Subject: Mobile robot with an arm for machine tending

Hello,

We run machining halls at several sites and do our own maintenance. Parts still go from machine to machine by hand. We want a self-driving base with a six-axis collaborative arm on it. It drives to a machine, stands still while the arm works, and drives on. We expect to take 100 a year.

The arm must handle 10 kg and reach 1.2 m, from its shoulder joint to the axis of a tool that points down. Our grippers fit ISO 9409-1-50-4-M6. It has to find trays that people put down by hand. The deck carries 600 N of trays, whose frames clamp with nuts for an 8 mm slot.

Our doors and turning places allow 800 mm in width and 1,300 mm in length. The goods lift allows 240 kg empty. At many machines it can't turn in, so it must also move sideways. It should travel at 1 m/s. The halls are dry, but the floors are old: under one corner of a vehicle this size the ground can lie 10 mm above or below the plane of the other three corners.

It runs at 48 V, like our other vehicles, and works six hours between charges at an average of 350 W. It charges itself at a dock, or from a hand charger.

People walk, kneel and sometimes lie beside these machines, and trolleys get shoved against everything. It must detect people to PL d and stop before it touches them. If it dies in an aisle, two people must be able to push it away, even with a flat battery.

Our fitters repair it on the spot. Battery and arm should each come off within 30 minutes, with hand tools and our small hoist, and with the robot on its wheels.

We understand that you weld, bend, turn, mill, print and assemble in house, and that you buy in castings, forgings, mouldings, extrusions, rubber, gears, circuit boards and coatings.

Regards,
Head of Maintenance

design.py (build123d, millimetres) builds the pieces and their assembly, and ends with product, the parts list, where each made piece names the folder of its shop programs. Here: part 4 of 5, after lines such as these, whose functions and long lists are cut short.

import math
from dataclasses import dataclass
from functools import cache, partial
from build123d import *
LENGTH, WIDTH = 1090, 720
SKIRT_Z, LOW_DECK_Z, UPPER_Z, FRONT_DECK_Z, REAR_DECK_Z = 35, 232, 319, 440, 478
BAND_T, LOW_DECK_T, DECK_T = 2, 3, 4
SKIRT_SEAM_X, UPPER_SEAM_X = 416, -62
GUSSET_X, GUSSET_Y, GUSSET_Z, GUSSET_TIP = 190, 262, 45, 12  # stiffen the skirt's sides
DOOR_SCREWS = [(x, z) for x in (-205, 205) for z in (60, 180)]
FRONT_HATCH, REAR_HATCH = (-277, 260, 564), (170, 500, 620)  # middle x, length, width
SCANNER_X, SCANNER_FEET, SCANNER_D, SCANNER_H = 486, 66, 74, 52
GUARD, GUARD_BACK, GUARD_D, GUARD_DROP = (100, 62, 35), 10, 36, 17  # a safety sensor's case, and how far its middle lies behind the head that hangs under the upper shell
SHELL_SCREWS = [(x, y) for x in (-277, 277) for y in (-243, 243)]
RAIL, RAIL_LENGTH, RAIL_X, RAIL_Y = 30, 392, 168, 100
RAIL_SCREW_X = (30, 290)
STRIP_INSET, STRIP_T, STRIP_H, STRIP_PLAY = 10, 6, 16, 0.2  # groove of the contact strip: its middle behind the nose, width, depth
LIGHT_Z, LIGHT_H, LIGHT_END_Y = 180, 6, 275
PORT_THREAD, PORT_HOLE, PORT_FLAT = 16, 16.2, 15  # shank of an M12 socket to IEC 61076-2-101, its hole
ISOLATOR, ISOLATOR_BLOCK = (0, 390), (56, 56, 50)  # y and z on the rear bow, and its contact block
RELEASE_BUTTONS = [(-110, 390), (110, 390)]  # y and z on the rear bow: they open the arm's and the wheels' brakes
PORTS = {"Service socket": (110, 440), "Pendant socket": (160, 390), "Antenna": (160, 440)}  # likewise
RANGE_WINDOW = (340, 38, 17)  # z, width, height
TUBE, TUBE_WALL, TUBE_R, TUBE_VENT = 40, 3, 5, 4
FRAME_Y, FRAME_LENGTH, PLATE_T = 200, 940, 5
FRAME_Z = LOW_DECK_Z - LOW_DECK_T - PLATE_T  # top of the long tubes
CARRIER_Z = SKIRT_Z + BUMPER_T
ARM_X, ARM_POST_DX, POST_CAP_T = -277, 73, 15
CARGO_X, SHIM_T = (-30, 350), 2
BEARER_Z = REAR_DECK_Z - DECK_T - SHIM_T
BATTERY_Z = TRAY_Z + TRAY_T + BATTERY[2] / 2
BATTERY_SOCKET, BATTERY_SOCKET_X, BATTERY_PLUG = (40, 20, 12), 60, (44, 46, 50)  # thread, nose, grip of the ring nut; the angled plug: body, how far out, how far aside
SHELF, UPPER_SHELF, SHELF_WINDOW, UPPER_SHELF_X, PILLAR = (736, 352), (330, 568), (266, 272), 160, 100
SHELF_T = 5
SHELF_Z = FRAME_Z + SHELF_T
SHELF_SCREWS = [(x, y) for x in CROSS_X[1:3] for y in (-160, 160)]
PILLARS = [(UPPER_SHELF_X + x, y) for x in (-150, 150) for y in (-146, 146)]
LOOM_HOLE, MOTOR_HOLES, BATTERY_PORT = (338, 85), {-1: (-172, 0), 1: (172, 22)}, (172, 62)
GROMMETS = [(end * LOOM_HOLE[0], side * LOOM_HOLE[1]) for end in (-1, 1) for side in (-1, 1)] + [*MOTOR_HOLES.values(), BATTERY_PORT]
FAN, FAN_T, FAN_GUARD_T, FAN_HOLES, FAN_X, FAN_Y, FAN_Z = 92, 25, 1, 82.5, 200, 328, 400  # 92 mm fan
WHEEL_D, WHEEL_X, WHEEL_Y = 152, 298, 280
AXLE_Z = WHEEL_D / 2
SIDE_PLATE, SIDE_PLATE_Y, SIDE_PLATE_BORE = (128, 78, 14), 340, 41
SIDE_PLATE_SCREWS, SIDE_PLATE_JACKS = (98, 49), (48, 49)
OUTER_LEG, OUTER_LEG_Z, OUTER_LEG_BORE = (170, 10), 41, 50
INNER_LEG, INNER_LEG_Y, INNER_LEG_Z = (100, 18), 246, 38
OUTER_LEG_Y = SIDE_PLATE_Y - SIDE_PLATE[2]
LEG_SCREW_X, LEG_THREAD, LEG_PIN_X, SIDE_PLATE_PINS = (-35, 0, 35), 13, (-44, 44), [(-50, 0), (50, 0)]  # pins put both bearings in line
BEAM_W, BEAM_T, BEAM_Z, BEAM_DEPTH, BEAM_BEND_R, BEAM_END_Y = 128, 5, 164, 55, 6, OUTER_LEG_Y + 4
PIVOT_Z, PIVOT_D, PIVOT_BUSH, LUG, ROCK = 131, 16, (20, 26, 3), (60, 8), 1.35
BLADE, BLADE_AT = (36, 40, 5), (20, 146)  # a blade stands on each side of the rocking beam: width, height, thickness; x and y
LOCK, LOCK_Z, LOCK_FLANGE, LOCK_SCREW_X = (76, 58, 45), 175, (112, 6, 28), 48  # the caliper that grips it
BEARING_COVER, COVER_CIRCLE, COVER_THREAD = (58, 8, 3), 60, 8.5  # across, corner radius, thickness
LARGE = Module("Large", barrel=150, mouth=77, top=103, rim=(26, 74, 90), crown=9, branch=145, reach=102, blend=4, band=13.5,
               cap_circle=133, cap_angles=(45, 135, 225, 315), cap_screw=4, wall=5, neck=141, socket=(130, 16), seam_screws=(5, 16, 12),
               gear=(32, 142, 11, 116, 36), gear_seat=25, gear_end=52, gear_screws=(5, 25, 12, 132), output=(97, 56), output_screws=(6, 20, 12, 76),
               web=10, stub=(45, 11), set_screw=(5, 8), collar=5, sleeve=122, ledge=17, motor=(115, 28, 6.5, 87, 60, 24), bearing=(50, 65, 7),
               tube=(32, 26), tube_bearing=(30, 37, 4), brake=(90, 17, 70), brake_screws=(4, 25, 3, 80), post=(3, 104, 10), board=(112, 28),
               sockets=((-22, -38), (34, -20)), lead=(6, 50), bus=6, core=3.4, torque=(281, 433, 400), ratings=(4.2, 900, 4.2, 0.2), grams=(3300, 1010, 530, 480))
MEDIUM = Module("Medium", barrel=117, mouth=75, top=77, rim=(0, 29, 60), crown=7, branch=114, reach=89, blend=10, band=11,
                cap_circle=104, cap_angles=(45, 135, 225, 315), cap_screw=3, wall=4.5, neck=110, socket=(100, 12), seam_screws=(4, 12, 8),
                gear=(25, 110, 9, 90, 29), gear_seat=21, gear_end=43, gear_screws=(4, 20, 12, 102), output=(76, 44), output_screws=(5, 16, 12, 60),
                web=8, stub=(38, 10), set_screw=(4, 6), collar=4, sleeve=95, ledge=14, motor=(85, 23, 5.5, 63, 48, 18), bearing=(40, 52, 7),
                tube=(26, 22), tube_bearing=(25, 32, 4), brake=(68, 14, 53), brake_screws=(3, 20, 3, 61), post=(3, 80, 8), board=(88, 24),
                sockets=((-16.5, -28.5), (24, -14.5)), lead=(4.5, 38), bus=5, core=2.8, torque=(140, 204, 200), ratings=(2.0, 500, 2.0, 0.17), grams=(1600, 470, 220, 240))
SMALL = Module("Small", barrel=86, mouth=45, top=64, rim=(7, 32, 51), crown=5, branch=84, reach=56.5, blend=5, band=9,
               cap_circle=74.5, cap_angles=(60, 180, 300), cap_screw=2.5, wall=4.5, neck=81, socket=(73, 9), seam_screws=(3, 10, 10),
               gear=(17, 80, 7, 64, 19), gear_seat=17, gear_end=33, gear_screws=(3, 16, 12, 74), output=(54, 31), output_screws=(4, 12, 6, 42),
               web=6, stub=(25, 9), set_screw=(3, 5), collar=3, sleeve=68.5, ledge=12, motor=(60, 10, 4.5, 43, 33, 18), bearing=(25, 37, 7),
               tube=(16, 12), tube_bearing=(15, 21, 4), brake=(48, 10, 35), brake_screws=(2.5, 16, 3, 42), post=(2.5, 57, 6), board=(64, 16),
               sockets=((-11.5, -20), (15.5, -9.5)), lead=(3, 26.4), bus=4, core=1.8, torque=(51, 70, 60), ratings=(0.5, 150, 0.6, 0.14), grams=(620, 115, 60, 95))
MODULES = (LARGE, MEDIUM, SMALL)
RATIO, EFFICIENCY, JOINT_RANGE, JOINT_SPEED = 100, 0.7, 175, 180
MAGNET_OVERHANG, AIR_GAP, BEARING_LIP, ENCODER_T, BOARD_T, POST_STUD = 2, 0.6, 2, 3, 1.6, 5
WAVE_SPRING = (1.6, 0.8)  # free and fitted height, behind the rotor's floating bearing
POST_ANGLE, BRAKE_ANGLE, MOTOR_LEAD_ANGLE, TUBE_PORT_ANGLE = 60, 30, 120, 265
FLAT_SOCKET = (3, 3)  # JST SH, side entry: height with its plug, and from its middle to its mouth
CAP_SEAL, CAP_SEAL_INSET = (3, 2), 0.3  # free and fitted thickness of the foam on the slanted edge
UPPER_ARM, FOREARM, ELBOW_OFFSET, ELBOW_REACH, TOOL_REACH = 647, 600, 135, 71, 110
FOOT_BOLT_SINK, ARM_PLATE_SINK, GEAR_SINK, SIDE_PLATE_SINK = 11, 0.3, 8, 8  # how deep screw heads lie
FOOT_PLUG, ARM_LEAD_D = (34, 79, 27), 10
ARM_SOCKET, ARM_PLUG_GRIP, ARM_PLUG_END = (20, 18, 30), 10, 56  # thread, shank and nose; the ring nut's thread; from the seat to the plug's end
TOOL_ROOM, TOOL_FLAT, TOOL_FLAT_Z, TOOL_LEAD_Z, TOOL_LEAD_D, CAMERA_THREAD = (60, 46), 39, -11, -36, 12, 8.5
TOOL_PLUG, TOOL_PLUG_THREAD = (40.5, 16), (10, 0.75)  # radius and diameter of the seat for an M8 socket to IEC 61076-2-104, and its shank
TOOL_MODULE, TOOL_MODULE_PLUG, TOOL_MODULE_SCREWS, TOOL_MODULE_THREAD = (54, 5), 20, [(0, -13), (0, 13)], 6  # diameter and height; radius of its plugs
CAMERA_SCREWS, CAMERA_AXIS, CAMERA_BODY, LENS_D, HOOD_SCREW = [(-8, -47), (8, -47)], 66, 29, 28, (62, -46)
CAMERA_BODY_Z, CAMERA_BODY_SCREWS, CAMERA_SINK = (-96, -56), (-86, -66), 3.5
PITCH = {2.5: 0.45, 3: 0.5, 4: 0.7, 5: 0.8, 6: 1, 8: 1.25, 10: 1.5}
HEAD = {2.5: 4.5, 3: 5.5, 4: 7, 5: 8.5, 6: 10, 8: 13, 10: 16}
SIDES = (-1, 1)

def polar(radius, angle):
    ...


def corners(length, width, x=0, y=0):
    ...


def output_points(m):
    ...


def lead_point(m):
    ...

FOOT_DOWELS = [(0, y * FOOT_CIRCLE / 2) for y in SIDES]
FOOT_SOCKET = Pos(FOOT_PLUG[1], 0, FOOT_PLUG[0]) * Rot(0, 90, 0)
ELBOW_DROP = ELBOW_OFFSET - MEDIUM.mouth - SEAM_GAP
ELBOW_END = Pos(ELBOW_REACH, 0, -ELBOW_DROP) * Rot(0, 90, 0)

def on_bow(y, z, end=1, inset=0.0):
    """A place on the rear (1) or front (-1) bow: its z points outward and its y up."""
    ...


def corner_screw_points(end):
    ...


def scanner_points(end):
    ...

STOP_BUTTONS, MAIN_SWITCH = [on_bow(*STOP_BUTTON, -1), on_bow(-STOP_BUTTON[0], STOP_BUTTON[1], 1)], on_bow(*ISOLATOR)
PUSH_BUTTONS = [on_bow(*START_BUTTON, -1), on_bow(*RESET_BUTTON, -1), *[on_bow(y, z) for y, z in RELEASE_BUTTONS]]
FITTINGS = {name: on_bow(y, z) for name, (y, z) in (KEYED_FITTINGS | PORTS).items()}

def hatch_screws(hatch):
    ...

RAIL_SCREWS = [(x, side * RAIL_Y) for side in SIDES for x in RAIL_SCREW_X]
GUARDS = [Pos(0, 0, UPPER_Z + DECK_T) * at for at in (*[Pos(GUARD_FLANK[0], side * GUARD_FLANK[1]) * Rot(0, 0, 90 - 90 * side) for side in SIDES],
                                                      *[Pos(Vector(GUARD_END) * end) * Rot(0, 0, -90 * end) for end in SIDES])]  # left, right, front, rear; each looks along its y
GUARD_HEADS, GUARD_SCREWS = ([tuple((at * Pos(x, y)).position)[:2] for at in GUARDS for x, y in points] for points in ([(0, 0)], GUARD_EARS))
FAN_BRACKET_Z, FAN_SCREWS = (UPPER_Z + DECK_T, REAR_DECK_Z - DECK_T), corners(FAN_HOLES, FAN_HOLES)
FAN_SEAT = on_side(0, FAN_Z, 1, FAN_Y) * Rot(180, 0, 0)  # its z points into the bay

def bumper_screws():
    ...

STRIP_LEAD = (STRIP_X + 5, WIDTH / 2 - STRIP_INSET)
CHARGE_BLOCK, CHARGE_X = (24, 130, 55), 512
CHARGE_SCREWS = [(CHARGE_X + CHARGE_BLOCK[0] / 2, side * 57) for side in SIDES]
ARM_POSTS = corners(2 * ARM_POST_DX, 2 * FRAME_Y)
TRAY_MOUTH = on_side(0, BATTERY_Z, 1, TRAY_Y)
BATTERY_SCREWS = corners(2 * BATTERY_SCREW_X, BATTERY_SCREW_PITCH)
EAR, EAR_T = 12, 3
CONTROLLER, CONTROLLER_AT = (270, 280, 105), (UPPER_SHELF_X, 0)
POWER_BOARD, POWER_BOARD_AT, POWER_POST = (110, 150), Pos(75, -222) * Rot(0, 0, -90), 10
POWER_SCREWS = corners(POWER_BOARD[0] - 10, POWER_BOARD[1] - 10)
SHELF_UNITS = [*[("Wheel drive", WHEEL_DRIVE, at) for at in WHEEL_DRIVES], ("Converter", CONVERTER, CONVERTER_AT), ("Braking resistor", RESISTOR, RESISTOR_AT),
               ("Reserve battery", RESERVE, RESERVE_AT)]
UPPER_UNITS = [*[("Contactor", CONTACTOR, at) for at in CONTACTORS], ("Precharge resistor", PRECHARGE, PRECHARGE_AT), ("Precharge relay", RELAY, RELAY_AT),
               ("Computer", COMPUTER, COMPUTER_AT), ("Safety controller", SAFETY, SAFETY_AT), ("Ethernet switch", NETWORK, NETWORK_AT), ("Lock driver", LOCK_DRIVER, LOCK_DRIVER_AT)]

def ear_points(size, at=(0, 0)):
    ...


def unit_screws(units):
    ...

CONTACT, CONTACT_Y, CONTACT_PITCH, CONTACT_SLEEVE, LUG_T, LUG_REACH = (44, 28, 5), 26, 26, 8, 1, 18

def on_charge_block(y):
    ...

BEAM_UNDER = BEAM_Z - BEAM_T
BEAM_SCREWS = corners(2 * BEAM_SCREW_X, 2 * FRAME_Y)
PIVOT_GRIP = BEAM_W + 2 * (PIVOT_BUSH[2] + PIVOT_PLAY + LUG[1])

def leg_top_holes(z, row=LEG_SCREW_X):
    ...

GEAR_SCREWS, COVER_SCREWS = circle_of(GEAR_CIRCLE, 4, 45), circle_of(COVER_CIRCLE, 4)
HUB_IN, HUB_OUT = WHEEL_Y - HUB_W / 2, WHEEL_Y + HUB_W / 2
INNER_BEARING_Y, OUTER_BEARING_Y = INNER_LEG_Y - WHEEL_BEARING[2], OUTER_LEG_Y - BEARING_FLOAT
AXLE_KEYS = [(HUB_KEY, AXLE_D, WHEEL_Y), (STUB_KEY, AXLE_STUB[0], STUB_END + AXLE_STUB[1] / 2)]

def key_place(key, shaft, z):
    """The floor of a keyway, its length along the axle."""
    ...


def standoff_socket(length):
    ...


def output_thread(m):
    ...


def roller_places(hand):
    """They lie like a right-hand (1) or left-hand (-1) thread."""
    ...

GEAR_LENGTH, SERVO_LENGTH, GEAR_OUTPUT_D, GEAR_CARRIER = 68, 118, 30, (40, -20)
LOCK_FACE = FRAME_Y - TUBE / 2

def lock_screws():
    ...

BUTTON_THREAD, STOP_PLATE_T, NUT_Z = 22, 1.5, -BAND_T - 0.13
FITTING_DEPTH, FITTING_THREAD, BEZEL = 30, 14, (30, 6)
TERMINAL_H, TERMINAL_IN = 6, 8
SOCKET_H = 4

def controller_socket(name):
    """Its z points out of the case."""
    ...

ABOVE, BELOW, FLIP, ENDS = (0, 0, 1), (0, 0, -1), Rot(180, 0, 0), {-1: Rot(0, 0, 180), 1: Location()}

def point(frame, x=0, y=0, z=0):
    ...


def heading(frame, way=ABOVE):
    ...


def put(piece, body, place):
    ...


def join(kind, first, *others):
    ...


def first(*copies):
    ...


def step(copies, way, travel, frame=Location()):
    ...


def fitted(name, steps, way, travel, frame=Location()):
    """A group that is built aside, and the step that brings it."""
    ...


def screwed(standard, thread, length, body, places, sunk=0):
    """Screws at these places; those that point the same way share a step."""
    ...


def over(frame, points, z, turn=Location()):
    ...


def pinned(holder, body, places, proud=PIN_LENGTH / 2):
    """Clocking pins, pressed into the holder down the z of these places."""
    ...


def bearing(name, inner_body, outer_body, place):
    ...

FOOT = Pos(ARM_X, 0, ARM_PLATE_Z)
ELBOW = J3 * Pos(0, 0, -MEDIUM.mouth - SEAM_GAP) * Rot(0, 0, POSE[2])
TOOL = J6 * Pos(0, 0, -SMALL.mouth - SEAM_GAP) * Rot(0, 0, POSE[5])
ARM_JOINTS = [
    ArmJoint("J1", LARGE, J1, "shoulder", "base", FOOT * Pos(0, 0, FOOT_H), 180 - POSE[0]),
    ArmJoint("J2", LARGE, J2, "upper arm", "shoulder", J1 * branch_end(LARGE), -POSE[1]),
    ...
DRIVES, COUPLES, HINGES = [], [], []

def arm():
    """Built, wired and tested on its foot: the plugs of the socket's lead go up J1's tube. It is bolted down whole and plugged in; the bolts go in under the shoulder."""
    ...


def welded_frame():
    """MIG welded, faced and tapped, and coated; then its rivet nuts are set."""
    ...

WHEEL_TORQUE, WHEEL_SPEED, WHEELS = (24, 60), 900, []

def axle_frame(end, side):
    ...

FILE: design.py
def wheel_unit(end, side, carrier):
    """Seen from above, the axes of the four top rollers point to the middle, so that the wheels can turn the robot on the spot.
    The outer leg slides on its bearing until its pins find the beam's holes, whatever the hub's width."""
    name = f"{'front' if end < 0 else 'rear'} {'left' if side < 0 else 'right'} wheel"
    axis, hand = axle_frame(end, side), end * side
    at = lambda z: axis * Pos(0, 0, z)
    inner, outer, plate = put("Inner leg", carrier, at(INNER_LEG_Y)), put("Outer leg", carrier, at(OUTER_LEG_Y)), put("Side plate", carrier, at(SIDE_PLATE_Y))
    bearings = [bearing("Wheel bearing", name, carrier, at(z)) for z in (INNER_BEARING_Y, OUTER_BEARING_Y)]
    motor = put("Gear motor", carrier, at(INNER_LEG_Y - INNER_LEG[1])), put("Gear motor output", name, at(INNER_LEG_Y - INNER_LEG[1]))
    axle, clip = put("Axle", name, axis), put("Axle circlip", name, at(INNER_BEARING_Y))
    keys = [put(piece, name, axis * key_place(*seat)) for piece, seat in zip(("Hub key", "Motor key"), AXLE_KEYS)]
    hub = put("Left-hand mecanum hub" if hand < 0 else "Right-hand mecanum hub", name, at(WHEEL_Y))
    rollers = [put("Mecanum roller", name, at(WHEEL_Y) * place) for place in roller_places(hand)]
    join("press", axle, bearings[0][0], bearings[1][0])  # the inner one by its ring, on the bare axle; the outer one is warmed and slid on, so that no force goes through the balls
    join("snap", axle, clip)
    HINGES.append({"name": name, "type": "hinge", "on": carrier, "moves": name, "at": point(at(WHEEL_Y)), "axis": [0, 1, 0]})
    DRIVES.append({"joint": name, "by": list(motor), "rated": WHEEL_TORQUE[0], "peak": WHEEL_TORQUE[1], "speed": WHEEL_SPEED, "brake": True})
    WHEELS.append([name, *rollers])
    shaft = [first(axle), step(bearings[0], BELOW, 55, axis), step(clip, BELOW, 45, axis), step(keys, (0, 1, 0), 20, axis)]
    drive = [first(inner), *fitted(f"{name} axle", shaft, ABOVE, 60, axis), step(put("Bearing cover", carrier, at(INNER_LEG_Y)), ABOVE, 100, axis),
             *screwed("ISO7380", 4, 10, carrier, over(axis, COVER_SCREWS, INNER_LEG_Y + BEARING_COVER[2])),
             step(motor, BELOW, 40, axis), *screwed("ISO4762", 5, 20, carrier, over(axis, GEAR_SCREWS, INNER_LEG_Y - GEAR_SINK)),
             step([hub, *rollers], ABOVE, 110, axis), step(put("Axle nut", name, at(HUB_OUT)), ABOVE, 50, axis), step(bearings[1], ABOVE, 20, axis)]
    cheek = [first(plate), *fitted(f"{name} outer leg", [first(outer), pinned(outer, carrier, over(axis, SIDE_PLATE_PINS, OUTER_LEG_Y))], BELOW, 20, axis),
             *screwed("ISO4762", 6, 16, carrier, over(axis, corners(*SIDE_PLATE_SCREWS), SIDE_PLATE_Y - SIDE_PLATE_SINK))]
    legs = {inner: at(INNER_LEG_Y - INNER_LEG[1] / 2), outer: at(OUTER_LEG_Y - OUTER_LEG[1] / 2)}
    whole = [*drive, *fitted(f"{name} cheek", cheek, ABOVE, 50, axis), *[pinned(leg, carrier, [row * hole for hole in leg_top_holes(0, LEG_PIN_X)]) for leg, row in legs.items()]]
    return [*fitted(f"{name} unit", whole, BELOW, 130), *screwed("ISO4762", 6, 16, carrier, [row * hole * Pos(0, 0, BEAM_T) for row in legs.values() for hole in leg_top_holes(0)])]


LOCKS = {side: Pos(WHEEL_X, 0, 0) * ENDS[side] for side in SIDES}


def axle_locks():
    """They are open only while the base drives. Shut, they hold the axle as it lies with 2 x 2400 N x 0.146 m = 700 N m, so that the arm works from four wheels."""
    return [s for at in LOCKS.values() for s in (step(put("Axle lock", "base", at), (0, -1, 0), 30, at), *screwed("ISO4762", 6, 20, "base", [at * hole for hole in lock_screws()]))]


def running_gear():
    """Each axle drops out from below with its wheels and motors: the front one by four screws, the rear one by its pin."""
    front, rear, pin = Pos(-WHEEL_X, 0, 0), Pos(WHEEL_X, 0, 0), Pos(WHEEL_X + PIVOT_GRIP / 2, 0, PIVOT_Z) * Rot(0, -90, 0)
    fixed = [first(put("Front beam", "base", front)), *wheel_unit(-1, -1, "base"), *wheel_unit(-1, 1, "base")]
    beam = put("Rocking beam", "rocking axle", rear)
    bushes = [put("Pivot bush", "rocking axle", rear * Pos(way * BEAM_W / 2, 0, PIVOT_Z) * Rot(0, 90 * way, 0)) for way in SIDES]
    join("press", beam, *bushes)
    blades = [put("Lock blade", "rocking axle", at * Pos(*BLADE_AT, BEAM_Z) * Rot(90, 90, 0)) for at in LOCKS.values()]
    join("weld", beam, *blades)  # TIG
    rocking = [first(beam), step(blades, ABOVE, 20), *[step(bush, (way, 0, 0), 20) for way, bush in zip(SIDES, bushes)], *wheel_unit(1, -1, "rocking axle"), *wheel_unit(1, 1, "rocking axle")]
    return [step([put("Beam spacer", "base", front * Pos(0, side * FRAME_Y, BEAM_Z)) for side in SIDES], BELOW, 150),
            *fitted("front axle", fixed, BELOW, 170), *screwed("ISO4762", 6, 40, "base", over(front, BEAM_SCREWS, BEAM_UNDER, FLIP)),
            step([put("Rubber buffer", "base", at) for at in over(rear, BEAM_SCREWS, FRAME_Z - TUBE, FLIP)], BELOW, 150),
            *axle_locks(), *fitted("rear axle", rocking, BELOW, 170), step(put("Pivot pin", "base", pin), BELOW, 170, pin),
            step(put("Pivot washer", "base", pin * Pos(0, 0, PIVOT_GRIP)), ABOVE, 30, pin), *screwed("ISO4762", 8, 16, "base", [pin * Pos(0, 0, PIVOT_GRIP + 2)])]


# ---------------------------------------------------------------- Electrics
UPPER_SHELF_Z = SHELF_Z + PILLAR
POWER_Z = UPPER_SHELF_Z + SHELF_T + POWER_POST
CONTROLLER_PLACE = Pos(*CONTROLLER_AT, UPPER_SHELF_Z + SHELF_T)
CHARGER = Pos(CHARGE_X, 0, CARRIER_Z + PLATE_T)
CONTACTS = [CHARGER * on_charge_block(side * CONTACT_Y) for side in SIDES]
CONTACT_BOLTS = [at * Pos(way * CONTACT_PITCH / 2, 0) for at in CONTACTS for way in SIDES]
LUGS = [at * Pos(0, 0, -CHARGE_BLOCK[0]) * Rot(0, 180, 0) for at in CONTACT_BOLTS]


def shelved(units, z):
    return [step([put(name, "base", Pos(*at, z)) for name, _, at in units], ABOVE, 100), *screwed("ISO7380", 4, 8, "base", over(Location(), unit_screws(units), z + EAR_T))]


def electrics():
    here = Location()
    shelf = put("Shelf", "base", Pos(0, 0, SHELF_Z))
    grommets = [put("Grommet", "base", at) for at in over(here, GROMMETS, SHELF_Z)]
    join("snap", shelf, *grommets)
    loaded = [first(shelf), step(grommets, ABOVE, 20), *shelved(SHELF_UNITS, SHELF_Z)]
    stack = (("Contact sleeve", -CHARGE_BLOCK[0]), ("Cable lug", 0), ("Contact washer", LUG_T), ("Contact nut", LUG_T + 1.2))
    charger = [first(put("Charge block", "base", CHARGER)), step([put("Charge contact", "base", at) for at in CONTACTS], (1, 0, 0), 20),
               *screwed("ISO10642", 5, 40, "base", [at * Pos(0, 0, CONTACT[2]) for at in CONTACT_BOLTS]),
               *[step([put(piece, "base", at * Pos(0, 0, z)) for at in LUGS], (-1, 0, 0), 40) for piece, z in stack]]
    return [*fitted("charger", charger, (1, 0, 0), 50), *screwed("ISO4762", 5, 60, "base", over(here, CHARGE_SCREWS, CARRIER_Z + PLATE_T + CHARGE_BLOCK[2])),
            {"group": "shelf", "steps": loaded}, {"put": ["@shelf"], "path": [[0, 0, 16], [950, 0, 0]]}, *screwed("ISO7380", 5, 16, "base", over(here, SHELF_SCREWS, SHELF_Z)),
            step([put("Shelf pillar", "base", at) for at in over(here, PILLARS, SHELF_Z)], ABOVE, 260),
            step(put("Arm plate", "base", FOOT), ABOVE, 60), *screwed("ISO10642", 10, 30, "base", over(FOOT, ARM_POSTS, -ARM_PLATE_SINK))]


def upper_electrics():
    """They go in and come out through the rear hatch, with shells and arm in place."""
    here, top = Location(), UPPER_SHELF_Z + SHELF_T
    loaded = [first(put("Upper shelf", "base", Pos(0, 0, UPPER_SHELF_Z))), *shelved(UPPER_UNITS, top),
              step([put("Power board standoff", "base", at) for at in over(POWER_BOARD_AT, POWER_SCREWS, top)], ABOVE, 100),
              step(put("Power board", "base", POWER_BOARD_AT * Pos(0, 0, POWER_Z)), ABOVE, 100), *screwed("ISO4762", 3, 6, "base", over(POWER_BOARD_AT, POWER_SCREWS, POWER_Z + BOARD_T))]
    return [*fitted("upper shelf", loaded, ABOVE, 160), *screwed("ISO7380", 5, 12, "base", over(here, PILLARS, top)),
            step(put("Arm controller", "base", CONTROLLER_PLACE), ABOVE, 160), *screwed("ISO7380", 4, 8, "base", over(CONTROLLER_PLACE, ear_points(CONTROLLER), EAR_T), sunk=150)]


# ---------------------------------------------------------------- Shells
LIGHTS = {(end, side): ENDS[end] * (Location() if end == side else Pos(0, 0, 2 * LIGHT_Z) * FLIP) for end in SIDES for side in SIDES}
RANGE_SENSOR = on_bow(0, RANGE_WINDOW[0], -1)
SKIRT_SIDES = {side: ENDS[-side] * Pos(0, BAND_T - WIDTH / 2, 0) * Rot(90, 0, 0) for side in SIDES}
FANS = [Pos(FAN_X, 0, 0) * ENDS[side] for side in SIDES]


def lower_shell():
    """TIG welded at its edges, dressed and coated."""
    here = Location()
    deck = put("Skirt deck", "base", Pos(0, 0, LOW_DECK_Z))
    sides = [put(piece, "base", SKIRT_SIDES[side]) for side, piece in zip(SIDES, ("Skirt side", "Skirt door side"))]
    ends = {-1: put("Skirt front", "base", ENDS[-1]), 1: put("Skirt rear", "base", here)}
    waist_sides, waist_ends = ([put(piece, "base", ENDS[side]) for side in SIDES] for piece in ("Waist side", "Waist end"))
    nuts = [put("Clinch nut M4", "base", at) for at in over(here, SHELL_SCREWS, UPPER_Z - BAND_T, FLIP)]
    door_nuts = [put("Clinch nut M4", "base", at) for at in over(SKIRT_SIDES[1], DOOR_SCREWS, 0, FLIP)]
    gussets = [put("Skirt gusset", "base", ENDS[side] * Location(Plane.YZ.offset(end * GUSSET_X - LOW_DECK_T / 2))) for side in SIDES for end in SIDES]
    join("weld", deck, *sides, *ends.values(), *waist_sides, *waist_ends, *gussets)
    for k in (0, 1):
        join("weld", sides[k], *ends.values(), *gussets[2 * k:2 * k + 2])
        join("weld", waist_sides[k], *waist_ends)
        join("press", waist_sides[k], *nuts[k::2])  # clinched: the sheet flows into their groove
    join("press", sides[1], *door_nuts)
    shell = [first(deck), step(sides[0], BELOW, 30), *fitted("door side", [first(sides[1]), step(door_nuts, (0, -1, 0), 20)], BELOW, 30), step(ends.values(), BELOW, 30), step(gussets, BELOW, 200),
             *[s for k in (0, 1) for s in fitted(f"waist side {k + 1}", [first(waist_sides[k]), step(nuts[k::2], BELOW, 20)], ABOVE, 30)], step(waist_ends, ABOVE, 30)]
    for (end, side), at in LIGHTS.items():
        lens, strip = put("Light lens", "base", at), put("Light strip", "base", at)
        join("glue", lens, ends[end], strip)
        shell += [{"put": [copy], "path": [[-end * 14, -side * 17, 0], [0, 0, -180]]} for copy in (lens, strip)]
    steps = [*fitted("lower shell", shell, ABOVE, 480), *screwed("ISO10642", 4, 8, "base", over(here, corner_screw_points(-1) + corner_screw_points(1), LOW_DECK_Z))]
    for end in SIDES:
        scanner = ENDS[end] * Pos(SCANNER_X, 0, LOW_DECK_Z)
        bumper, strip = put("Bumper", "base", ENDS[end] * Pos(0, 0, SKIRT_Z)), put("Contact strip", "base", ENDS[end] * Pos(0, 0, SKIRT_Z + STRIP_H))
        plate = put("Bumper plate", "base", ENDS[end] * Pos(0, 0, SKIRT_Z))
        join("glue", bumper, strip, plate)
        sleeves = [put("Bumper sleeve", "base", at) for at in over(ENDS[end], bumper_screws(), SKIRT_Z)]
        steps += [step([put("Scanner base", "base", scanner), put("Scanner head", "base", scanner)], ABOVE, 260), *screwed("ISO7380", 3, 10, "base", over(here, scanner_points(end), LOW_DECK_Z + 3)),
                  *fitted(f"bumper {end + 2}", [first(bumper), step(strip, BELOW, 30), step(plate, BELOW, 30), step(sleeves, ABOVE, 30)], BELOW, 40),
                  *screwed("ISO7380", 5, 30, "base", over(ENDS[end], bumper_screws(), SKIRT_Z - BAND_T, FLIP))]
    return steps


def from_inside(copies, frame):
    """Backed off its seat, taken to the middle of the upper shell and out through the floor."""
    back = frame * Pos(0, 0, -50)
    return {"put": copies, "path": [heading(frame, (0, 0, -50)), [0.4 * back.position.X - back.position.X, -back.position.Y, 0], [0, 0, -150]]}


def upper_shell():
    """TIG welded at its edges, dressed and coated."""
    here = Location()
    front, rear, riser = (put(piece, "base", here) for piece in ("Upper front", "Upper rear", "Deck step"))
    decks = put("Front deck", "base", Pos(0, 0, FRONT_DECK_Z)), put("Rear deck", "base", Pos(0, 0, REAR_DECK_Z))
    ledges = put("Front ledge", "base", Pos(0, 0, FRONT_DECK_Z - DECK_T)), put("Rear ledge", "base", Pos(0, 0, REAR_DECK_Z - DECK_T))
    floor, brackets = put("Shell floor", "base", Pos(0, 0, UPPER_Z)), [put("Fan bracket", "base", at) for at in FANS]
    join("weld", decks[0], ledges[0], front, riser)
    join("weld", decks[1], ledges[1], rear, riser)
    join("weld", rear, front, riser, *brackets)
    join("weld", floor, front, rear)
    walls = [first(rear), *[step(bracket, (0, -side, 0), 30) for side, bracket in zip(SIDES, brackets)]]
    shell = [first(decks[0]), step(ledges[0], BELOW, 30), step(front, BELOW, 30), step(riser, ABOVE, 30), *fitted("rear wall", walls, (1, 0, 0), 30),
             *fitted("rear deck", [first(decks[1]), step(ledges[1], BELOW, 30)], ABOVE, 30), step(floor, BELOW, 150)]
    for at in STOP_BUTTONS:
        shell += [step(put("Stop button plate", "base", at), ABOVE, 30, at), step(put("Stop button", "base", at), ABOVE, 30, at), from_inside([put("Stop button block", "base", at)], at)]
    shell += [step(put("Isolator handle", "base", MAIN_SWITCH), ABOVE, 30, MAIN_SWITCH), from_inside([put("Isolator block", "base", MAIN_SWITCH)], MAIN_SWITCH)]
    for at in PUSH_BUTTONS:
        shell += [step(put("Push button", "base", at), ABOVE, 50, at), from_inside([put("Push button nut", "base", at * Pos(0, 0, NUT_Z) * FLIP)], at)]
    for name, at in FITTINGS.items():
        nut = f"Panel nut M{PORT_THREAD if name in PORTS else BUTTON_THREAD}"
        shell += [step(put(name, "base", at), ABOVE, 50, at), from_inside([put(nut, "base", at * Pos(0, 0, NUT_Z) * FLIP)], at)]
    sensor = put("Range sensor", "base", RANGE_SENSOR)
    join("glue", front, sensor)
    shell.append(from_inside([sensor], RANGE_SENSOR))
    shell += [{"put": [put("Guard sensor", "base", at)], "path": [[0, 0, 25], heading(at, (0, -150, 0)), [0, 0, -150]]} for at in GUARDS]
    shell += screwed("ISO7380", 3, 10, "base", over(here, GUARD_SCREWS, UPPER_Z, FLIP))
    for at in FANS:
        seat = at * FAN_SEAT
        fan, guard = [put("Fan", "base", seat), put("Fan impeller", "base", seat)], [put("Fan guard", "base", seat * Pos(0, 0, FAN_T))]
        screws = [s["put"] for s in screwed("ISO4762", 4, 30, "base", over(seat, FAN_SCREWS, FAN_T + FAN_GUARD_T))]
        shell += [from_inside(parts, seat * FLIP) for parts in (fan, guard, *screws)]
    return [*fitted("upper shell", shell, ABOVE, 200), *screwed("ISO4762", 4, 8, "base", over(here, SHELL_SCREWS, UPPER_Z + DECK_T))]


def decks():
    here, rail_z = Location(), REAR_DECK_Z + RAIL / 2
    dowels = [put("Dowel", "base", at) for at in over(FOOT, FOOT_DOWELS, -12)]
    join("press", "Arm plate-1", *dowels)
    cargo = [first(put("Rear hatch", "base", Pos(0, 0, REAR_DECK_Z)))]
    for side in SIDES:
        nuts = [put("Slot nut", "base", Pos(x, side * RAIL_Y, REAR_DECK_Z + 2.2)) for x in RAIL_SCREW_X]
        rail = [first(put("Rail", "base", Pos(RAIL_X, side * RAIL_Y, rail_z))), step(nuts[0], (-1, 0, 0), 90), step(nuts[1], (1, 0, 0), 130)]
        cargo += fitted(f"rail {side + 2}", rail, ABOVE, 30)
    cargo += screwed("ISO7380", 6, 12, "base", over(here, RAIL_SCREWS, REAR_DECK_Z - DECK_T, FLIP))
    shims = [put("Bearer shim", "base", Pos(x, 0, BEARER_Z)) for x in CARGO_X]
    for k, shim in enumerate(shims):
        join("glue", f"Cargo bearer-{k + 1}", shim)  # peeled until it is level with the shell's ledge
    return [step(dowels, ABOVE, 30),
            *[{"put": [put(piece, "base", Pos(ARM_X, 0, FRONT_DECK_Z) * ENDS[side] * Pos(-ARM_X, 0, 0))], "path": [[0, 0, DECK_T + 1], [0, side * 150, 0]]}
              for side, piece in zip(SIDES, ("Front hatch", "Front lift hatch"))],
            *screwed("ISO10642", 4, 8, "base", over(here, hatch_screws(FRONT_HATCH), FRONT_DECK_Z)),
            step(shims, ABOVE, 30), *fitted("cargo hatch", cargo, ABOVE, 40), *screwed("ISO10642", 4, 8, "base", over(here, hatch_screws(REAR_HATCH), REAR_DECK_Z))]


def battery():
    """It goes in last, and is changed with the robot on its wheels: door off, plug out, four screws, and it slides out by its handle."""
    plug, door = TRAY_MOUTH * Pos(BATTERY_SOCKET_X, 0), SKIRT_SIDES[1] * Pos(0, 0, BAND_T)
    return [step(put("Battery", "base", TRAY_MOUTH), ABOVE, 662, TRAY_MOUTH), *screwed("ISO7380", 6, 12, "base", over(TRAY_MOUTH, BATTERY_SCREWS, EAR_T)),
            step(put("Battery plug", "base", plug), ABOVE, 150, plug), step(put("Battery door", "base", door), ABOVE, 20, door), *screwed("ISO7380", 4, 8, "base", over(door, DOOR_SCREWS, BAND_T))]


ORDER = [*welded_frame(), *running_gear(), *electrics(), *lower_shell(), *upper_shell(), *upper_electrics(), *decks(), *arm(), *battery()]


# ================================================================ Cables
BEND, PLUG_RISE = 3.3, 2.5  # bend radius over diameter; how far a bus cable lies over its board
LEAD_D, CAN_D, DATA_D = 2, 2, 2.4  # brake and encoder leads; twisted pairs for CAN and for the camera
BLACK_CABLE, RED_CABLE, GREY_CABLE, MOTOR_CABLE = "black rubber", "red plastic", "grey plastic", "orange plastic"
LOGIC_FUSES = {"front logic": 2, "rear logic": 2, "computer": 3, "safety": 7, "network": 1, "right fan": 0.5, "left fan": 0.5, "arm logic": 5}  # A, on the 24 V rail
POWER_PORTS = {"battery minus": (-36, 62), "battery plus": (-16, 62), "to contactors": (8, 62), "from contactors": (32, 62), "front drive": (45, 28), "rear drive": (45, 2), "arm": (45, -24),
               "converter": (24, -63), "24 V": (-4, -63), **{name: (-47, 10 * k - 58) for k, name in enumerate(LOGIC_FUSES)}}


def cable(diameter, finish, *stations):
    """Straight runs through stations, [x, y, z] on the base or (body, [x, y, z]), with a bend at each corner."""
    bodies, spots = zip(*[(s[0], Vector(s[1])) if isinstance(s[0], str) else ("base", Vector(s)) for s in stations])
    ways = [(b - a).normalized() for a, b in zip(spots, spots[1:])]
    through = [(bodies[0], spots[0], ways[0])]
    for body, spot, before, after in zip(bodies[1:], spots[1:], ways, ways[1:]):
        half, radius = math.radians(before.get_angle(after)) / 2, BEND * diameter
        if half < 0.03:
            through.append((body, spot, before))
            continue
        run, middle = radius * math.tan(half), spot + (after - before).normalized() * radius * (1 / math.cos(half) - 1)
        through += [(body, spot - before * run, before), (body, middle, (before + after).normalized()), (body, spot + after * run, after)]
    through.append((bodies[-1], spots[-1], ways[-1]))
    return {"d": diameter, "finish": finish, "through": [[body, [round(v, 2) for v in spot], [round(v, 4) for v in way]] for body, spot, way in through]}


def beside(stations, across, up):
    """The same way, shifted to its side."""
    bodies, spots = zip(*[(body, Vector(spot)) for body, spot in stations])
    ways = [(b - a).normalized() for a, b in zip(spots, spots[1:])]
    side = ways[0].cross(ways[1]).normalized()
    shift, shifted = side * across + ways[0].cross(side) * up, []
    for body, spot, before, after in zip(bodies, spots, ways[:1] + ways, ways + ways[-1:]):
        mitre = shift - before * (shift.dot(after) / (1 + before.dot(after)))
        shifted.append((body, tuple(spot + mitre)))
        shift = mitre - after * mitre.dot(after)
    return shifted


def bus_loom(m, *stations):
    """Two fine-stranded FEP cores and two twisted pairs, without a sheath, so that they wind round each other as the joint turns."""
    strands = ((m.core, RED_CABLE, -1, -1), (m.core, BLACK_CABLE, 1, -1), (CAN_D, GREY_CABLE, -1, 1), (DATA_D, GREY_CABLE, 1, 1))
    return [cable(d, finish, *beside(stations, across * d / 2, up * d / 2)) for d, finish, across, up in strands]


def gap_radius(m):
    """Midway between motor sleeve and housing."""
    return (m.motor[0] + 5 + m.barrel - 2 * m.wall) / 4


def driver_ports(m):
    """Bus plugs on top of a driver; motor, brake and encoder plugs under it."""
    return {"tube": polar(BEND * (m.bus + 1) + 1, TUBE_PORT_ANGLE), "branch": (gap_radius(m) - BEND * m.bus - 2, 0), "motor": lead_point(m), "brake": m.sockets[0], "encoder": m.sockets[1]}


def down_the_tube(j, diameter):
    """From the driver through the hollow axis, where the cable twists."""
    z = j.m.board_z + BOARD_T + diameter / 2 + PLUG_RISE
    return [(j.housing, point(j.face, *driver_ports(j.m)["tube"], z)), (j.housing, point(j.face, z=z)), (j.output, point(j.face))]


def out_of_the_branch(j, diameter):
    z, gap = j.m.board_z + BOARD_T + diameter / 2 + PLUG_RISE, gap_radius(j.m)
    return [(j.housing, point(j.face, *at)) for at in ((*driver_ports(j.m)["branch"], z), (gap, 0, z), (gap, 0, j.m.mouth))]


def joint_leads(j):
    """The encoder's lead lies in a loop on the reader, long enough to plug it in with the driver held 30 above its standoffs."""
    m, ((brake_x, brake_y), (reader_x, reader_y)), (height, mouth) = j.m, j.m.sockets, FLAT_SOCKET
    level, low, coil, out = m.board_z - height / 2, m.reader_z + BOARD_T + LEAD_D / 2, m.brake_z + m.brake[1] / 4, mouth + BEND * LEAD_D + 1
    motor = [(*lead_point(m), z) for z in (m.bearing_z - 1, m.board_z)]
    brake = [(brake_x, -math.sqrt(m.brake[0] ** 2 / 4 - brake_x ** 2), coil), (brake_x, brake_y - out, coil), (brake_x, brake_y - out, level), (brake_x, brake_y - mouth, level)]
    encoder = [(-m.tube[1], m.tube[1], low), (-m.tube[1], reader_y - out, low), (reader_x, reader_y - out, low), (reader_x, reader_y - mouth, level)]
    return [cable(d, finish, *[(j.housing, point(j.face, *spot)) for spot in way])
            for d, finish, way in ((m.lead[0], MOTOR_CABLE, motor), (LEAD_D, RED_CABLE, brake), (LEAD_D, GREY_CABLE, encoder))]


def arm_cables():
    j1, j2, j3, j4, j5, j6 = ARM_JOINTS
    large, medium, small = (m.bus for m in MODULES)
    tool = lambda *spots: [("tool", point(TOOL, x, 0, z)) for x, z in spots]
    return [*bus_loom(LARGE, *down_the_tube(j1, large), ("base", point(FOOT, z=FOOT_PLUG[0])), ("base", point(FOOT * FOOT_SOCKET, z=-ARM_SOCKET[1]))),
            *bus_loom(LARGE, *down_the_tube(j2, large), *out_of_the_branch(j1, large)[::-1]),
            *bus_loom(MEDIUM, *out_of_the_branch(j2, medium), *out_of_the_branch(j3, medium)[::-1]),
            *bus_loom(SMALL, *down_the_tube(j3, small), ("forearm", point(ELBOW, z=-ELBOW_DROP + 8)), ("forearm", point(ELBOW * ELBOW_END, z=-ELBOW_REACH + 30)),
                      *out_of_the_branch(j4, small)[::-1]),
            *bus_loom(SMALL, *down_the_tube(j4, small), *out_of_the_branch(j5, small)[::-1]),
            *bus_loom(SMALL, *down_the_tube(j5, small), *out_of_the_branch(j6, small)[::-1]),
            *bus_loom(SMALL, *down_the_tube(j6, small), *tool((0, TOOL_MODULE[1] - TOOL_ROOM[1]))),
            cable(4, GREY_CABLE, *tool((TOOL_MODULE_PLUG, TOOL_LEAD_Z), (CAMERA_AXIS, TOOL_LEAD_Z), (CAMERA_AXIS, CAMERA_BODY_Z[1]))),
            cable(4, GREY_CABLE, *tool((-TOOL_MODULE_PLUG, TOOL_LEAD_Z), (9 - TOOL_PLUG[0], TOOL_LEAD_Z))),
            *[lead for j in ARM_JOINTS for lead in joint_leads(j)]]


def port(z, size, at, end, y):
    """A plug on top of a unit on the shelf at z."""
    return at[0] + end * (size[0] / 2 - TERMINAL_IN), at[1] + y, z + size[2] + TERMINAL_H


def hoop(start, level, *rest):
    """Up from a plug to a level, along it over the given corners, and down into another."""
    return [start, *[(x, y, level) for x, y, *_ in (start, *rest)], rest[-1]]


POWER = {name: tuple(point(POWER_BOARD_AT, x, y, POWER_Z + BOARD_T)) for name, (x, y) in POWER_PORTS.items()}
on_front_drive, on_rear_drive, on_converter, on_resistor, on_reserve = (partial(port, SHELF_Z, size, at) for _, size, at in SHELF_UNITS)
on_k1, on_k2, on_precharge, on_relay, on_computer, on_safety, on_switch, on_lock_driver = (partial(port, UPPER_SHELF_Z + SHELF_T, size, at) for _, size, at in UPPER_UNITS)
LOOM_X, LOOM_Y, LOOM_Z, LOOM_PITCH = {-1: (-75, 2), 1: (316,)}, 172, 417, 5.5  # where the signal leads pass under the bearers, three high
OVER_Z = 446  # leads that cross over the arm controller
BATTERY_LANE = 193  # x of the leads that pass the battery's tray


def on_controller(name, out=0):
    return tuple(point(CONTROLLER_PLACE * controller_socket(name), z=SOCKET_H + out))


def to_controller(start, name, *turns):
    z = on_controller(name)[2]
    return [start, *[(x, y, z) for x, y, *_ in (start, *turns)], on_controller(name)]


def loom(end, lane, plug):
    """From the front or the rear, past a cargo post, to a plug on the upper shelf."""
    y, z = LOOM_Y - LOOM_PITCH * (lane // 3), LOOM_Z + LOOM_PITCH * (lane % 3)
    return [*[(x, y, z) for x in LOOM_X[end]], (*plug[:2], z), plug]

def up_to_loom(start, end, lane, plug):
    """At the front it stays under the arm plate."""
    way = loom(end, lane, plug)
    return [start, (*start[:2], way[0][2] - 60 * (end < 0)), *way]


def from_battery(aside, up):
    """From a place in the battery's plug to the corner of its tray."""
    x, y, z = point(TRAY_MOUTH, BATTERY_SOCKET_X + BATTERY_PLUG[2], -up, BATTERY_PLUG[1] + aside)
    return [(x, y, z), (BATTERY_LANE + aside, y, z)]


def up_from_battery(aside, up, level):
    """And on through the shelf to a level."""
    x, y, z = BATTERY_PORT[0] + aside, BATTERY_PORT[1] + up, BATTERY_Z + up
    return [*from_battery(aside, up), (BATTERY_LANE + aside, 180, z), (x, 120, z), (x, y, z), (x, y, level)]


def overhead(frame, depth, *turns):
    """From the back of a part in the upper shell."""
    back = point(frame, z=-depth)
    return [back, point(frame, z=-depth - 25), *[(x, y, back[2]) for x, y in turns]]


def arm_lead():
    """From the arm's plug, down through the slot in the step, and under the bearer."""
    (x, y, z), plug = point(FOOT * FOOT_SOCKET, z=ARM_PLUG_END + 13.7), on_controller("arm")
    return [cable(ARM_LEAD_D, BLACK_CABLE, point(FOOT * FOOT_SOCKET, z=ARM_PLUG_END - ARM_LEAD_D), (x, y, z), (x + z - plug[2], y, plug[2]), plug)]


def power_cables():
    def isolator(side, pole):
        return point(MAIN_SWITCH, side * ISOLATOR_BLOCK[0] / 4, pole * ISOLATOR_BLOCK[1] / 4, NUT_Z - 14 - ISOLATOR_BLOCK[2])

    def down(name, high, x, y, low, plug):
        """From the power board, round the upper shelf's front edge, to a unit under it."""
        return [POWER[name], (*POWER[name][:2], high), (x, y, high), *hoop((x, plug[1], high), low, plug)]

    cables = [
        cable(7, RED_CABLE, *hoop(POWER["to contactors"], 426, on_k1(-1, -8))),
        cable(7, RED_CABLE, *hoop(on_k1(1, 8), 426, on_k2(1, 4))),
        cable(7, RED_CABLE, *hoop(on_k2(-1, 0), 426, POWER["from contactors"])),
        cable(3, RED_CABLE, *hoop(on_k1(1, 14), 412, on_relay(1, 5))),
        cable(3, RED_CABLE, *hoop(on_relay(-1, 0), 384, on_precharge(1, 0))),
        cable(3, RED_CABLE, *hoop(on_precharge(-1, 0), 412, on_k2(-1, -12))),
        cable(9, BLACK_CABLE, *down("front drive", 400, -100, -275, 303, on_front_drive(-1, -52))),
        cable(9, BLACK_CABLE, *down("rear drive", 389, -88, -270, 314, on_rear_drive(-1, -52))),
        cable(9, BLACK_CABLE, *to_controller(POWER["arm"], "power")),
        cable(6, BLACK_CABLE, *down("converter", 376, -76, -246, 297, on_converter(-1, -12))),
        cable(7, BLACK_CABLE, *down("24 V", 369, -66, -240, 300, on_converter(-1, 12))),
        cable(4, BLACK_CABLE, *down("front logic", 362, -22, -160, 288, on_front_drive(-1, -36))),
        cable(4, BLACK_CABLE, *down("rear logic", 370, -30, -155, 293, on_rear_drive(-1, -40))),
        cable(4, BLACK_CABLE, *to_controller(POWER["arm logic"], "logic")),
        cable(4, BLACK_CABLE, *hoop(POWER["computer"], OVER_Z, on_computer(-1, -30))),
        cable(4, BLACK_CABLE, *hoop(POWER["safety"], OVER_Z, on_safety(-1, -34))),
        cable(5, BLACK_CABLE, *hoop(POWER["safety"], OVER_Z - 8, on_lock_driver(-1, -30))),
        cable(4, BLACK_CABLE, *hoop(POWER["network"], OVER_Z + 5, on_switch(-1, -44))),
        cable(5, RED_CABLE, *hoop(on_front_drive(1, 55), 290, (150, 80), on_resistor(-1, 0))),
        cable(8, BLACK_CABLE, *overhead(FITTINGS["Charge socket"], FITTING_DEPTH, (382, 42)), (382, 42, 313), *up_from_battery(4.5, 3, 313)[::-1]),
        cable(4, BLACK_CABLE, *hoop(on_converter(1, 12), 298, on_reserve(1, 20)))]
    for button, y, level, plug in zip(PUSH_BUTTONS[2:], (-85, 72), (313, 289), (on_reserve(1, -22), on_reserve(1, 6))):
        cables.append(cable(4, BLACK_CABLE, *overhead(button * Pos(0, -5), 30, (385, y)), (385, y, level), (*plug[:2], level), plug))
    for side, name, level in ((-1, "left fan", 410), (1, "right fan", OVER_Z + 10)):
        lead = (FAN_X - FAN / 2, side * (FAN_Y - FAN_T / 2), FAN_Z - 28)
        cables.append(cable(3, BLACK_CABLE, lead, *hoop((POWER[name][0], *lead[1:]), level, POWER[name])))
    for pole, name, finish in ((1, "battery plus", RED_CABLE), (-1, "battery minus", BLACK_CABLE)):
        (x, y, z), lane = isolator(1, pole), -CONTROLLER[1] / 2 - 9
        cables += [cable(7, finish, *up_from_battery(-4, 4 * pole, 322), (368 - 5 * pole, y + 4 * pole, 322), (368 - 5 * pole, y, z), (x, y, z)),
                   cable(7, finish, (x, -y, z), (x - 45, -y, z), (385, lane, z), (170, lane, z), (*POWER[name][:2], z), POWER[name])]
    for lug in LUGS:
        x, y, z = point(lug, 0, LUG_REACH, 3)
        cables.append(cable(4, RED_CABLE if y > 0 else BLACK_CABLE, (x, y, z), (x, y, z + 15), (460, y, z + 15),
                            *[(at, y / 2, BATTERY_Z - 12) for at in (410, BATTERY_LANE + y / 6)], *from_battery(y / 6, -12)[::-1]))
    for end, body, drive in ((-1, "base", on_front_drive), (1, "rocking axle", on_rear_drive)):
        for side in SIDES:
            tail, (x, y) = INNER_LEG_Y - INNER_LEG[1] - GEAR_LENGTH - SERVO_LENGTH, MOTOR_HOLES[end]
            for d, finish, out, z, dx, level, plug in ((9, MOTOR_CABLE, tail - 4, AXLE_Z, 3, 305, drive(end, 10 + 8 * side)), (5, GREY_CABLE, tail, AXLE_Z - 18, -7, 292, drive(-1, 40 + 4 * side))):
                cables.append(cable(d, finish, (body, (end * WHEEL_X, side * out, z)), (body, (end * WHEEL_X, 5 * side - y / 5, z)), *hoop((x + end * dx, y + 5 * side, z), level, plug)))
    return cables


def signal_cables():
    start, reset, arm_release, wheel_release = PUSH_BUTTONS
    cables = [
        cable(3, GREY_CABLE, *hoop(on_safety(1, -34), OVER_Z + 10, on_k1(-1, 10))),
        cable(3, GREY_CABLE, *hoop(on_safety(1, -28), OVER_Z + 14, on_k2(1, -12))),
        cable(3, GREY_CABLE, *hoop(on_safety(1, -22), OVER_Z + 18, on_relay(1, -5))),
        cable(4, GREY_CABLE, *hoop(on_front_drive(1, -20), 286, on_rear_drive(-1, -20))),
        cable(3, GREY_CABLE, *to_controller(on_safety(-1, -28), "stop")),
        cable(5, GREY_CABLE, *to_controller(on_switch(-1, -32), "network")),
        cable(5, GREY_CABLE, *hoop(on_computer(1, 56), OVER_Z, on_switch(-1, 44))),
        cable(5, GREY_CABLE, *hoop(on_safety(1, 56), OVER_Z - 8, on_switch(-1, 30))),
        cable(3, GREY_CABLE, *up_from_battery(3, -5, 296), *up_to_loom((348, 0, 296), 1, 12, on_computer(1, -10))),
        cable(5, GREY_CABLE, *hoop(on_safety(1, 27), OVER_Z + 5, on_lock_driver(-1, 25))),
        cable(4, RED_CABLE, *overhead(STOP_BUTTONS[0], 42, (-390, -140), (-140, 150)), *loom(-1, 5, on_safety(-1, -18))),
        cable(4, RED_CABLE, *overhead(STOP_BUTTONS[1], 42, (395, 160)), *loom(1, 7, on_safety(1, -14))),
        cable(4, GREY_CABLE, *overhead(start, 30, (-150, 155)), *loom(-1, 6, on_computer(-1, 0))),
        cable(4, GREY_CABLE, *overhead(reset, 30, (-395, 160), (-150, 162)), *loom(-1, 7, on_safety(-1, -8))),
        cable(3, GREY_CABLE, *overhead(RANGE_SENSOR, 18, (-170, 140)), *loom(-1, 8, on_computer(-1, 20))),
        cable(4, GREY_CABLE, *overhead(arm_release, 30), on_controller("release", 30), on_controller("release")),
        cable(4, GREY_CABLE, *overhead(FITTINGS["Joint selector"], FITTING_DEPTH), on_controller("selector", 30), on_controller("selector")),
        cable(4, GREY_CABLE, *overhead(FITTINGS["Mode switch"], FITTING_DEPTH, (400, 170)), *loom(1, 5, on_safety(1, 34))),
        cable(5, GREY_CABLE, *overhead(FITTINGS["Pendant socket"] * Pos(3, 0), FITTING_THREAD), *loom(1, 6, on_safety(1, 20))),
        cable(5, GREY_CABLE, *overhead(FITTINGS["Pendant socket"] * Pos(-3, 0), FITTING_THREAD), *loom(1, 13, on_switch(1, -10))),
        cable(5, GREY_CABLE, *overhead(FITTINGS["Service socket"], FITTING_THREAD), (400, 125, LOOM_Z), *loom(1, 16, on_switch(1, -30))),
        cable(3, BLACK_CABLE, *overhead(FITTINGS["Antenna"], FITTING_THREAD), (400, 150, LOOM_Z + 2 * LOOM_PITCH), *loom(1, 11, on_computer(1, 10))),
        cable(4, GREY_CABLE, *overhead(wheel_release, 30), *hoop((375, 60, RELEASE_BUTTONS[1][1]), 288, on_rear_drive(1, 54)))]
    for lane, y, plug in ((8, 30, on_safety(1, -6)), (9, 42, on_computer(1, -20))):  # the drives' stop inputs, and their CAN
        drive = on_rear_drive(1, y)
        cables.append(cable(4, GREY_CABLE, drive, (*drive[:2], 296), *up_to_loom((354, drive[1], 296), 1, lane, plug)))
    for at, (end, lane, turns, y) in zip(GUARDS, ((-1, 11, [], 46), (-1, 10, [(-80, 240)], 54), (-1, 9, [(-410, -60), (-395, 150), (-135, 150)], 28), (1, 15, [], 48))):
        lead, way = point(at, GUARD[0] / 2 - 15, 0, GUARD[2]), loom(end, lane, on_safety(end, y))
        cables.append(cable(5, GREY_CABLE, lead, *[(x, y, LOOM_Z - 10) for x, y, *_ in (lead, *turns)], *way))
    return cables


def skirt_cables():
    """Scanners, bumpers, lights and axle locks: under the frame to a grommet, and up to the upper shelf."""
    def inward(end, side, lane, z, plug):
        dx, dy = polar(7, 72 * lane)
        return up_to_loom((end * LOOM_HOLE[0] + dx, side * LOOM_HOLE[1] + dy, z), end, lane, plug)

    cables = []
    for end in SIDES:
        x, y = (end * v for v in STRIP_LEAD)
        cables.append(cable(3, GREY_CABLE, (x, y, SKIRT_Z + STRIP_H), (x, y, 90), (end * 410, end * 240, 120), (end * 410, end * 150, 172), *inward(end, end, 2, 172, on_safety(end, 4))))
        for lane, y, plug in ((0, -3, on_safety(end, 14)), (1, 3, on_switch(1, 20 + 10 * end))):
            cables.append(cable(5, GREY_CABLE, (end * SCANNER_X, y, LOW_DECK_Z), (end * SCANNER_X, y, 176), *inward(end, 1, lane, 176, plug)))
        for lane, side, unit in ((3, -1, on_computer), (4, 1, on_safety)):
            x = end * (SKIRT_SEAM_X + 5)
            way = [(x, side * (WIDTH / 2 - BAND_T - 3.35), LIGHT_Z), (x, side * 150, LIGHT_Z), *inward(end, side, lane, LIGHT_Z, unit(end, 40))]
            cables += [cable(1.6, finish, *[[v + aside for v in spot] for spot in way]) for finish, aside in ((RED_CABLE, 0.6), (BLACK_CABLE, -0.6))]
    for side, at in LOCKS.items():
        lead = [point(at, -BLADE_AT[0], LOCK_FACE - LOCK[1] - out, LOCK_Z + 20) for out in (0, 20)]
        grommet = (LOOM_HOLE[0] - 6, side * LOOM_HOLE[1] - 4, lead[0][2])
        cables.append(cable(5, BLACK_CABLE, *lead, *hoop(grommet, LOOM_Z + 3 + 3 * side, (312, -130), on_lock_driver(1, 20 - 10 * side))))
    return cables


# 48 V, 50 A and 100 A for 10 s, in 10 mm2: battery (its own 63 A fuse), battery plug, two-pole isolator, studs of the power board. The plug's pilot contact parts first, and the battery's socket goes dead.
# Charging, 25 A: the dock's contacts (2 x 4 mm2 a pole) and the charge socket (2 x 4 mm2) go through that plug to two inputs of the battery. Each lies behind an ideal diode, so that
# contacts and socket are dead without a charger; a charger's voltage wakes a sleeping or flat battery, without the computer. The robot switches itself off at 10 % charge.
# 48 V switched: power board, two contactors in series, then 30 A fuses and 2 x 4 mm2 to each wheel drive and to the arm controller.
# The precharge resistor lies across the second contactor in series with its own relay, which drops with that contactor: either channel alone cuts the drives.
# Base and arm take turns. The wheels draw 39 A at their rating, and each drive limits its supply to 30 A; the arm's controller limits its supply to 30 A. Peak torques are for low speeds.
# 24 V, 14 A: power board, 10 A fuse, converter, and back to the fuses of LOGIC_FUSES. It stays on in every stop, and with it controllers, wheel encoders and scanners.
# 24 V reserve, 3 A: a buffer battery that the converter keeps full. It feeds the two release buttons and nothing else, also with the main battery flat, tripped or out.
# Leads in pairs, and those of the contactors' loop, have one core; all others have their return in the sheath.
# Wheels: each gear motor has a power cable (3 x 2.5 mm2 for 30 A peak, and the 24 V brake) and an encoder cable to an axis of its drive; the front drive switches the braking resistor.
# Arm: one lead (2 x 4 mm2, CAN, the camera's pair) from the controller to the plug at the foot; from the socket there, loose strands from driver to driver, tied to a standoff beside each plug:
# 4 mm2 to J2 and 2.5 mm2 to J3 behind the 30 A fuse, 0.75 mm2 in the wrist behind a 10 A fuse on the elbow's driver. The tool module ends the CAN line, and feeds camera and tool socket (24 V, 2 A).
# Each joint's driver has three leads: motor phases (29, 17 or 6 A at peak torque), brake (48 V, 0.4 A, then held by pulses) and the reader of both encoders (5 V).
# Safety controller: inputs from two stop buttons, the reset button, four guard sensors, two scanners, two bumper strips, the axle locks' switches, the mode switch, and the pendant's enabling
# switch and stop button; outputs to both contactors, the precharge relay, the lock driver, the stop and speed inputs of wheel drives and arm controller, and the right-hand strips.
# Axle locks: the lock driver shares the 7 A safety fuse, reverses each motor by an H-bridge, and cuts it at 2 A, which is 4 kN. The arm moves only with the axle locked, and the base only with the arm over its deck.
# The scanners steer the base and slow it. The guard sensors stop it: they see from the floor up, from 130 beyond the skirt. At 1.2 m/s it runs 180 in their 0.15 s and 300 on its 0.5 s ramp,
# and their field reaches 700 the way it goes. Where that is cut back for docking, and for the first 130 after a stop, the drives keep to 0.25 m/s endwise, from which a bumper
# stops the loaded base in 8 + 7 of its 30, and to 0.05 m/s sideways.
# A field ramps the axes down and holds them under power. A stop button or bumper brakes them at rated torque, closes the brakes and drops the contactors, after 0.5 s at the latest.
# J2's cap passes the rails' ends, and the camera's hood J5's barrel, with the 25 that a finger needs.
# Teaching: with the mode switch at manual, arm and base move only while the pendant's enabling switch is held, at 0.25 m/s at most. The socket's cap bridges the pendant's stop button.
# Brake release, with the contactors open and while a button at the rear is held: the reserve feeds the wheel drives' brake outputs (1.2 A), or the arm controller's 48 V, 1 A release supply.
# On that supply the tool module keeps gripper and camera off, and only the joint that the selector names opens: 0.4 A, and 6 x 0.04 A for the drivers. Its windings are shorted,
# and its driver shuts the brake again if the joint sinks by 0.2 degrees, so that the arm can be lifted or swung off a person but does not settle.
# Computer: CAN to the wheel drives and the battery; antenna, start button, range sensor and the left-hand strips.
# The Ethernet switch joins it to both scanners, the arm and safety controllers, the pendant's socket and the service socket.
# One lead from the rear drive to the front one passes on CAN, stop and release.
CABLES = [*arm_cables(), *arm_lead(), *power_cables(), *signal_cables(), *skirt_cables()]

# ================================================================ Pieces
ORANGE, BLACK, WHITE, SLATE = "#e8891c paint", "#1d1d1f paint", "#dcdcdc paint", "#4a5078 paint"
STEEL, SHEET, BAR, CAST = "mild steel S235", "aluminium 5052-H32", "aluminium 6061-T6", "aluminium A356"


def made(material, finish, *names):
    return {name: {"folder": name.lower().replace(" ", "_"), "material": material, "finish": finish} for name in names}


def unit(bought, material, finish, grams, threads=()):
    return {"bought": bought, "material": material, "finish": finish, "grams": grams, **({"threads": list(threads)} if threads else {})}


def thread(diameter, place, depth, male=False, pitch=None):
    """From a place down its z."""
    return {"male": male, "d": diameter, "pitch": pitch or PITCH[diameter], "from": point(place), "to": point(place, z=-depth)}


def standoff(size, length, stud=POST_STUD):
    return unit(f"hexagon standoff M{size:g} x {length:g}, male and female", "brass", "nickel", round(0.006 * HEAD[size] ** 2 * length, 1),
                [thread(size, Location(), stud, male=True), thread(size, Pos(0, 0, length), standoff_socket(length))])


def bearing_pieces(name, size, grams):
    bought = "thin section ball bearing {} x {} x {}, sealed".format(*size)
    return {f"{name} {ring} ring": unit(bought, "bearing steel", "bright steel", grams * share) for ring, share in (("inner", 0.4), ("outer", 0.6))}


def module_pieces(m):
    size, (reducer, stator, rotor, brake) = m.name, m.grams
    gear = f"strain wave reducer, short hollow unit {m.gear[0]}, high torque, {RATIO} to 1, {m.torque[0]} N m average, {m.torque[1]} N m peak, with crossed roller bearing and seals"
    motor = f"frameless servo motor {m.motor[0]} x {m.motor[1]}, 48 V {m.ratings[1]} W, {m.ratings[0]} N m up to {round(9.55 * m.ratings[1] / m.ratings[0], -1):g} rpm, {m.ratings[3]} N m per A, 3000 rpm with a weakened field"
    holder = f"spring-applied hollow brake {m.ratings[2]} N m, 48 V, {m.brake[0]} x {m.brake[1]}"
    encoder = f"dual magnetic ring encoder {m.brake[2]}, absolute 19 bit, 5 V"
    return {
        **made(CAST, ORANGE, f"{size} housing"), **made("ABS", "#1d1d1f plastic", f"{size} cap"), **made("rubber NBR", "black rubber", f"{size} seam ring"),
        **made(BAR, "aluminium", f"{size} motor sleeve", f"{size} output flange"), **made("steel C45", "blackened steel", f"{size} rotor shaft"),
        **made("stainless steel 304", "stainless steel", f"{size} cable tube"), **made("FR4", "green", f"{size} driver board"),
        f"{size} reducer case": unit(gear, "alloy steel", "grey steel", 0.68 * reducer),
        f"{size} reducer output": unit(gear, "bearing steel", "bright steel", 0.22 * reducer, [thread(m.output_screws[0], at, output_thread(m)) for at in over(Location(), output_points(m), 0, FLIP)]),
        f"{size} wave generator": unit(gear, "alloy steel", "bright steel", 0.1 * reducer),
        f"{size} stator": unit(motor, "laminated silicon steel and copper", "copper", stator), f"{size} rotor": unit(motor, "steel with neodymium magnets", "nickel", rotor),
        f"{size} brake magnet": unit(holder, "steel", "zinc steel", 0.8 * brake), f"{size} brake disc": unit(holder, "steel", "dark grey", 0.2 * brake),
        f"{size} motor encoder ring": unit(encoder, "steel", "dark grey", m.brake[2] - 20), f"{size} output encoder ring": unit(encoder, "steel", "dark grey", m.bearing[0] - 20),
        f"{size} encoder reader": unit(encoder, "glass-epoxy board", "blue", m.brake[0] / 5),
        **bearing_pieces(f"{size} rotor bearing", m.bearing, m.bearing[0]), **bearing_pieces(f"{size} tube bearing", m.tube_bearing, m.tube_bearing[0] / 4),
        f"{size} wave spring": unit(f"wave washer for a {m.bearing[1]} mm bearing seat, free height {WAVE_SPRING[0]}, {2 * m.bearing[0]} N at {WAVE_SPRING[1]}", "spring steel", "blackened steel", m.bearing[0] / 25),
        f"{size} cap seal": unit(f"closed-cell EPDM foam strip 4 x {CAP_SEAL[0]}, self-adhesive, cut to length", "foam", "black rubber", m.barrel / 150),
        f"{size} lower standoff": standoff(m.post[0], m.reader_z - m.brake_z), f"{size} upper standoff": standoff(m.post[0], m.post[2])}


GEAR_MOTOR = "servo gear motor 48 V 400 W, planetary gearbox 20 to 1, 24 N m, hollow keyed output, with brake and encoder"
MECANUM = "mecanum wheel 152, nine polyurethane rollers, 150 kg, bore 30, left or right hand"
SCANNER = "2D laser scanner 24 V 4 W, 270 degrees, Ethernet and zone outputs"
STOP = "mushroom stop button 22 mm, twist to release, two break contacts"
SWITCH = "two-pole rotary isolator 60 V DC 63 A, lockable, for a 22 mm hole"
BUTTON = "lit push button 22 mm, 24 V, with nut"
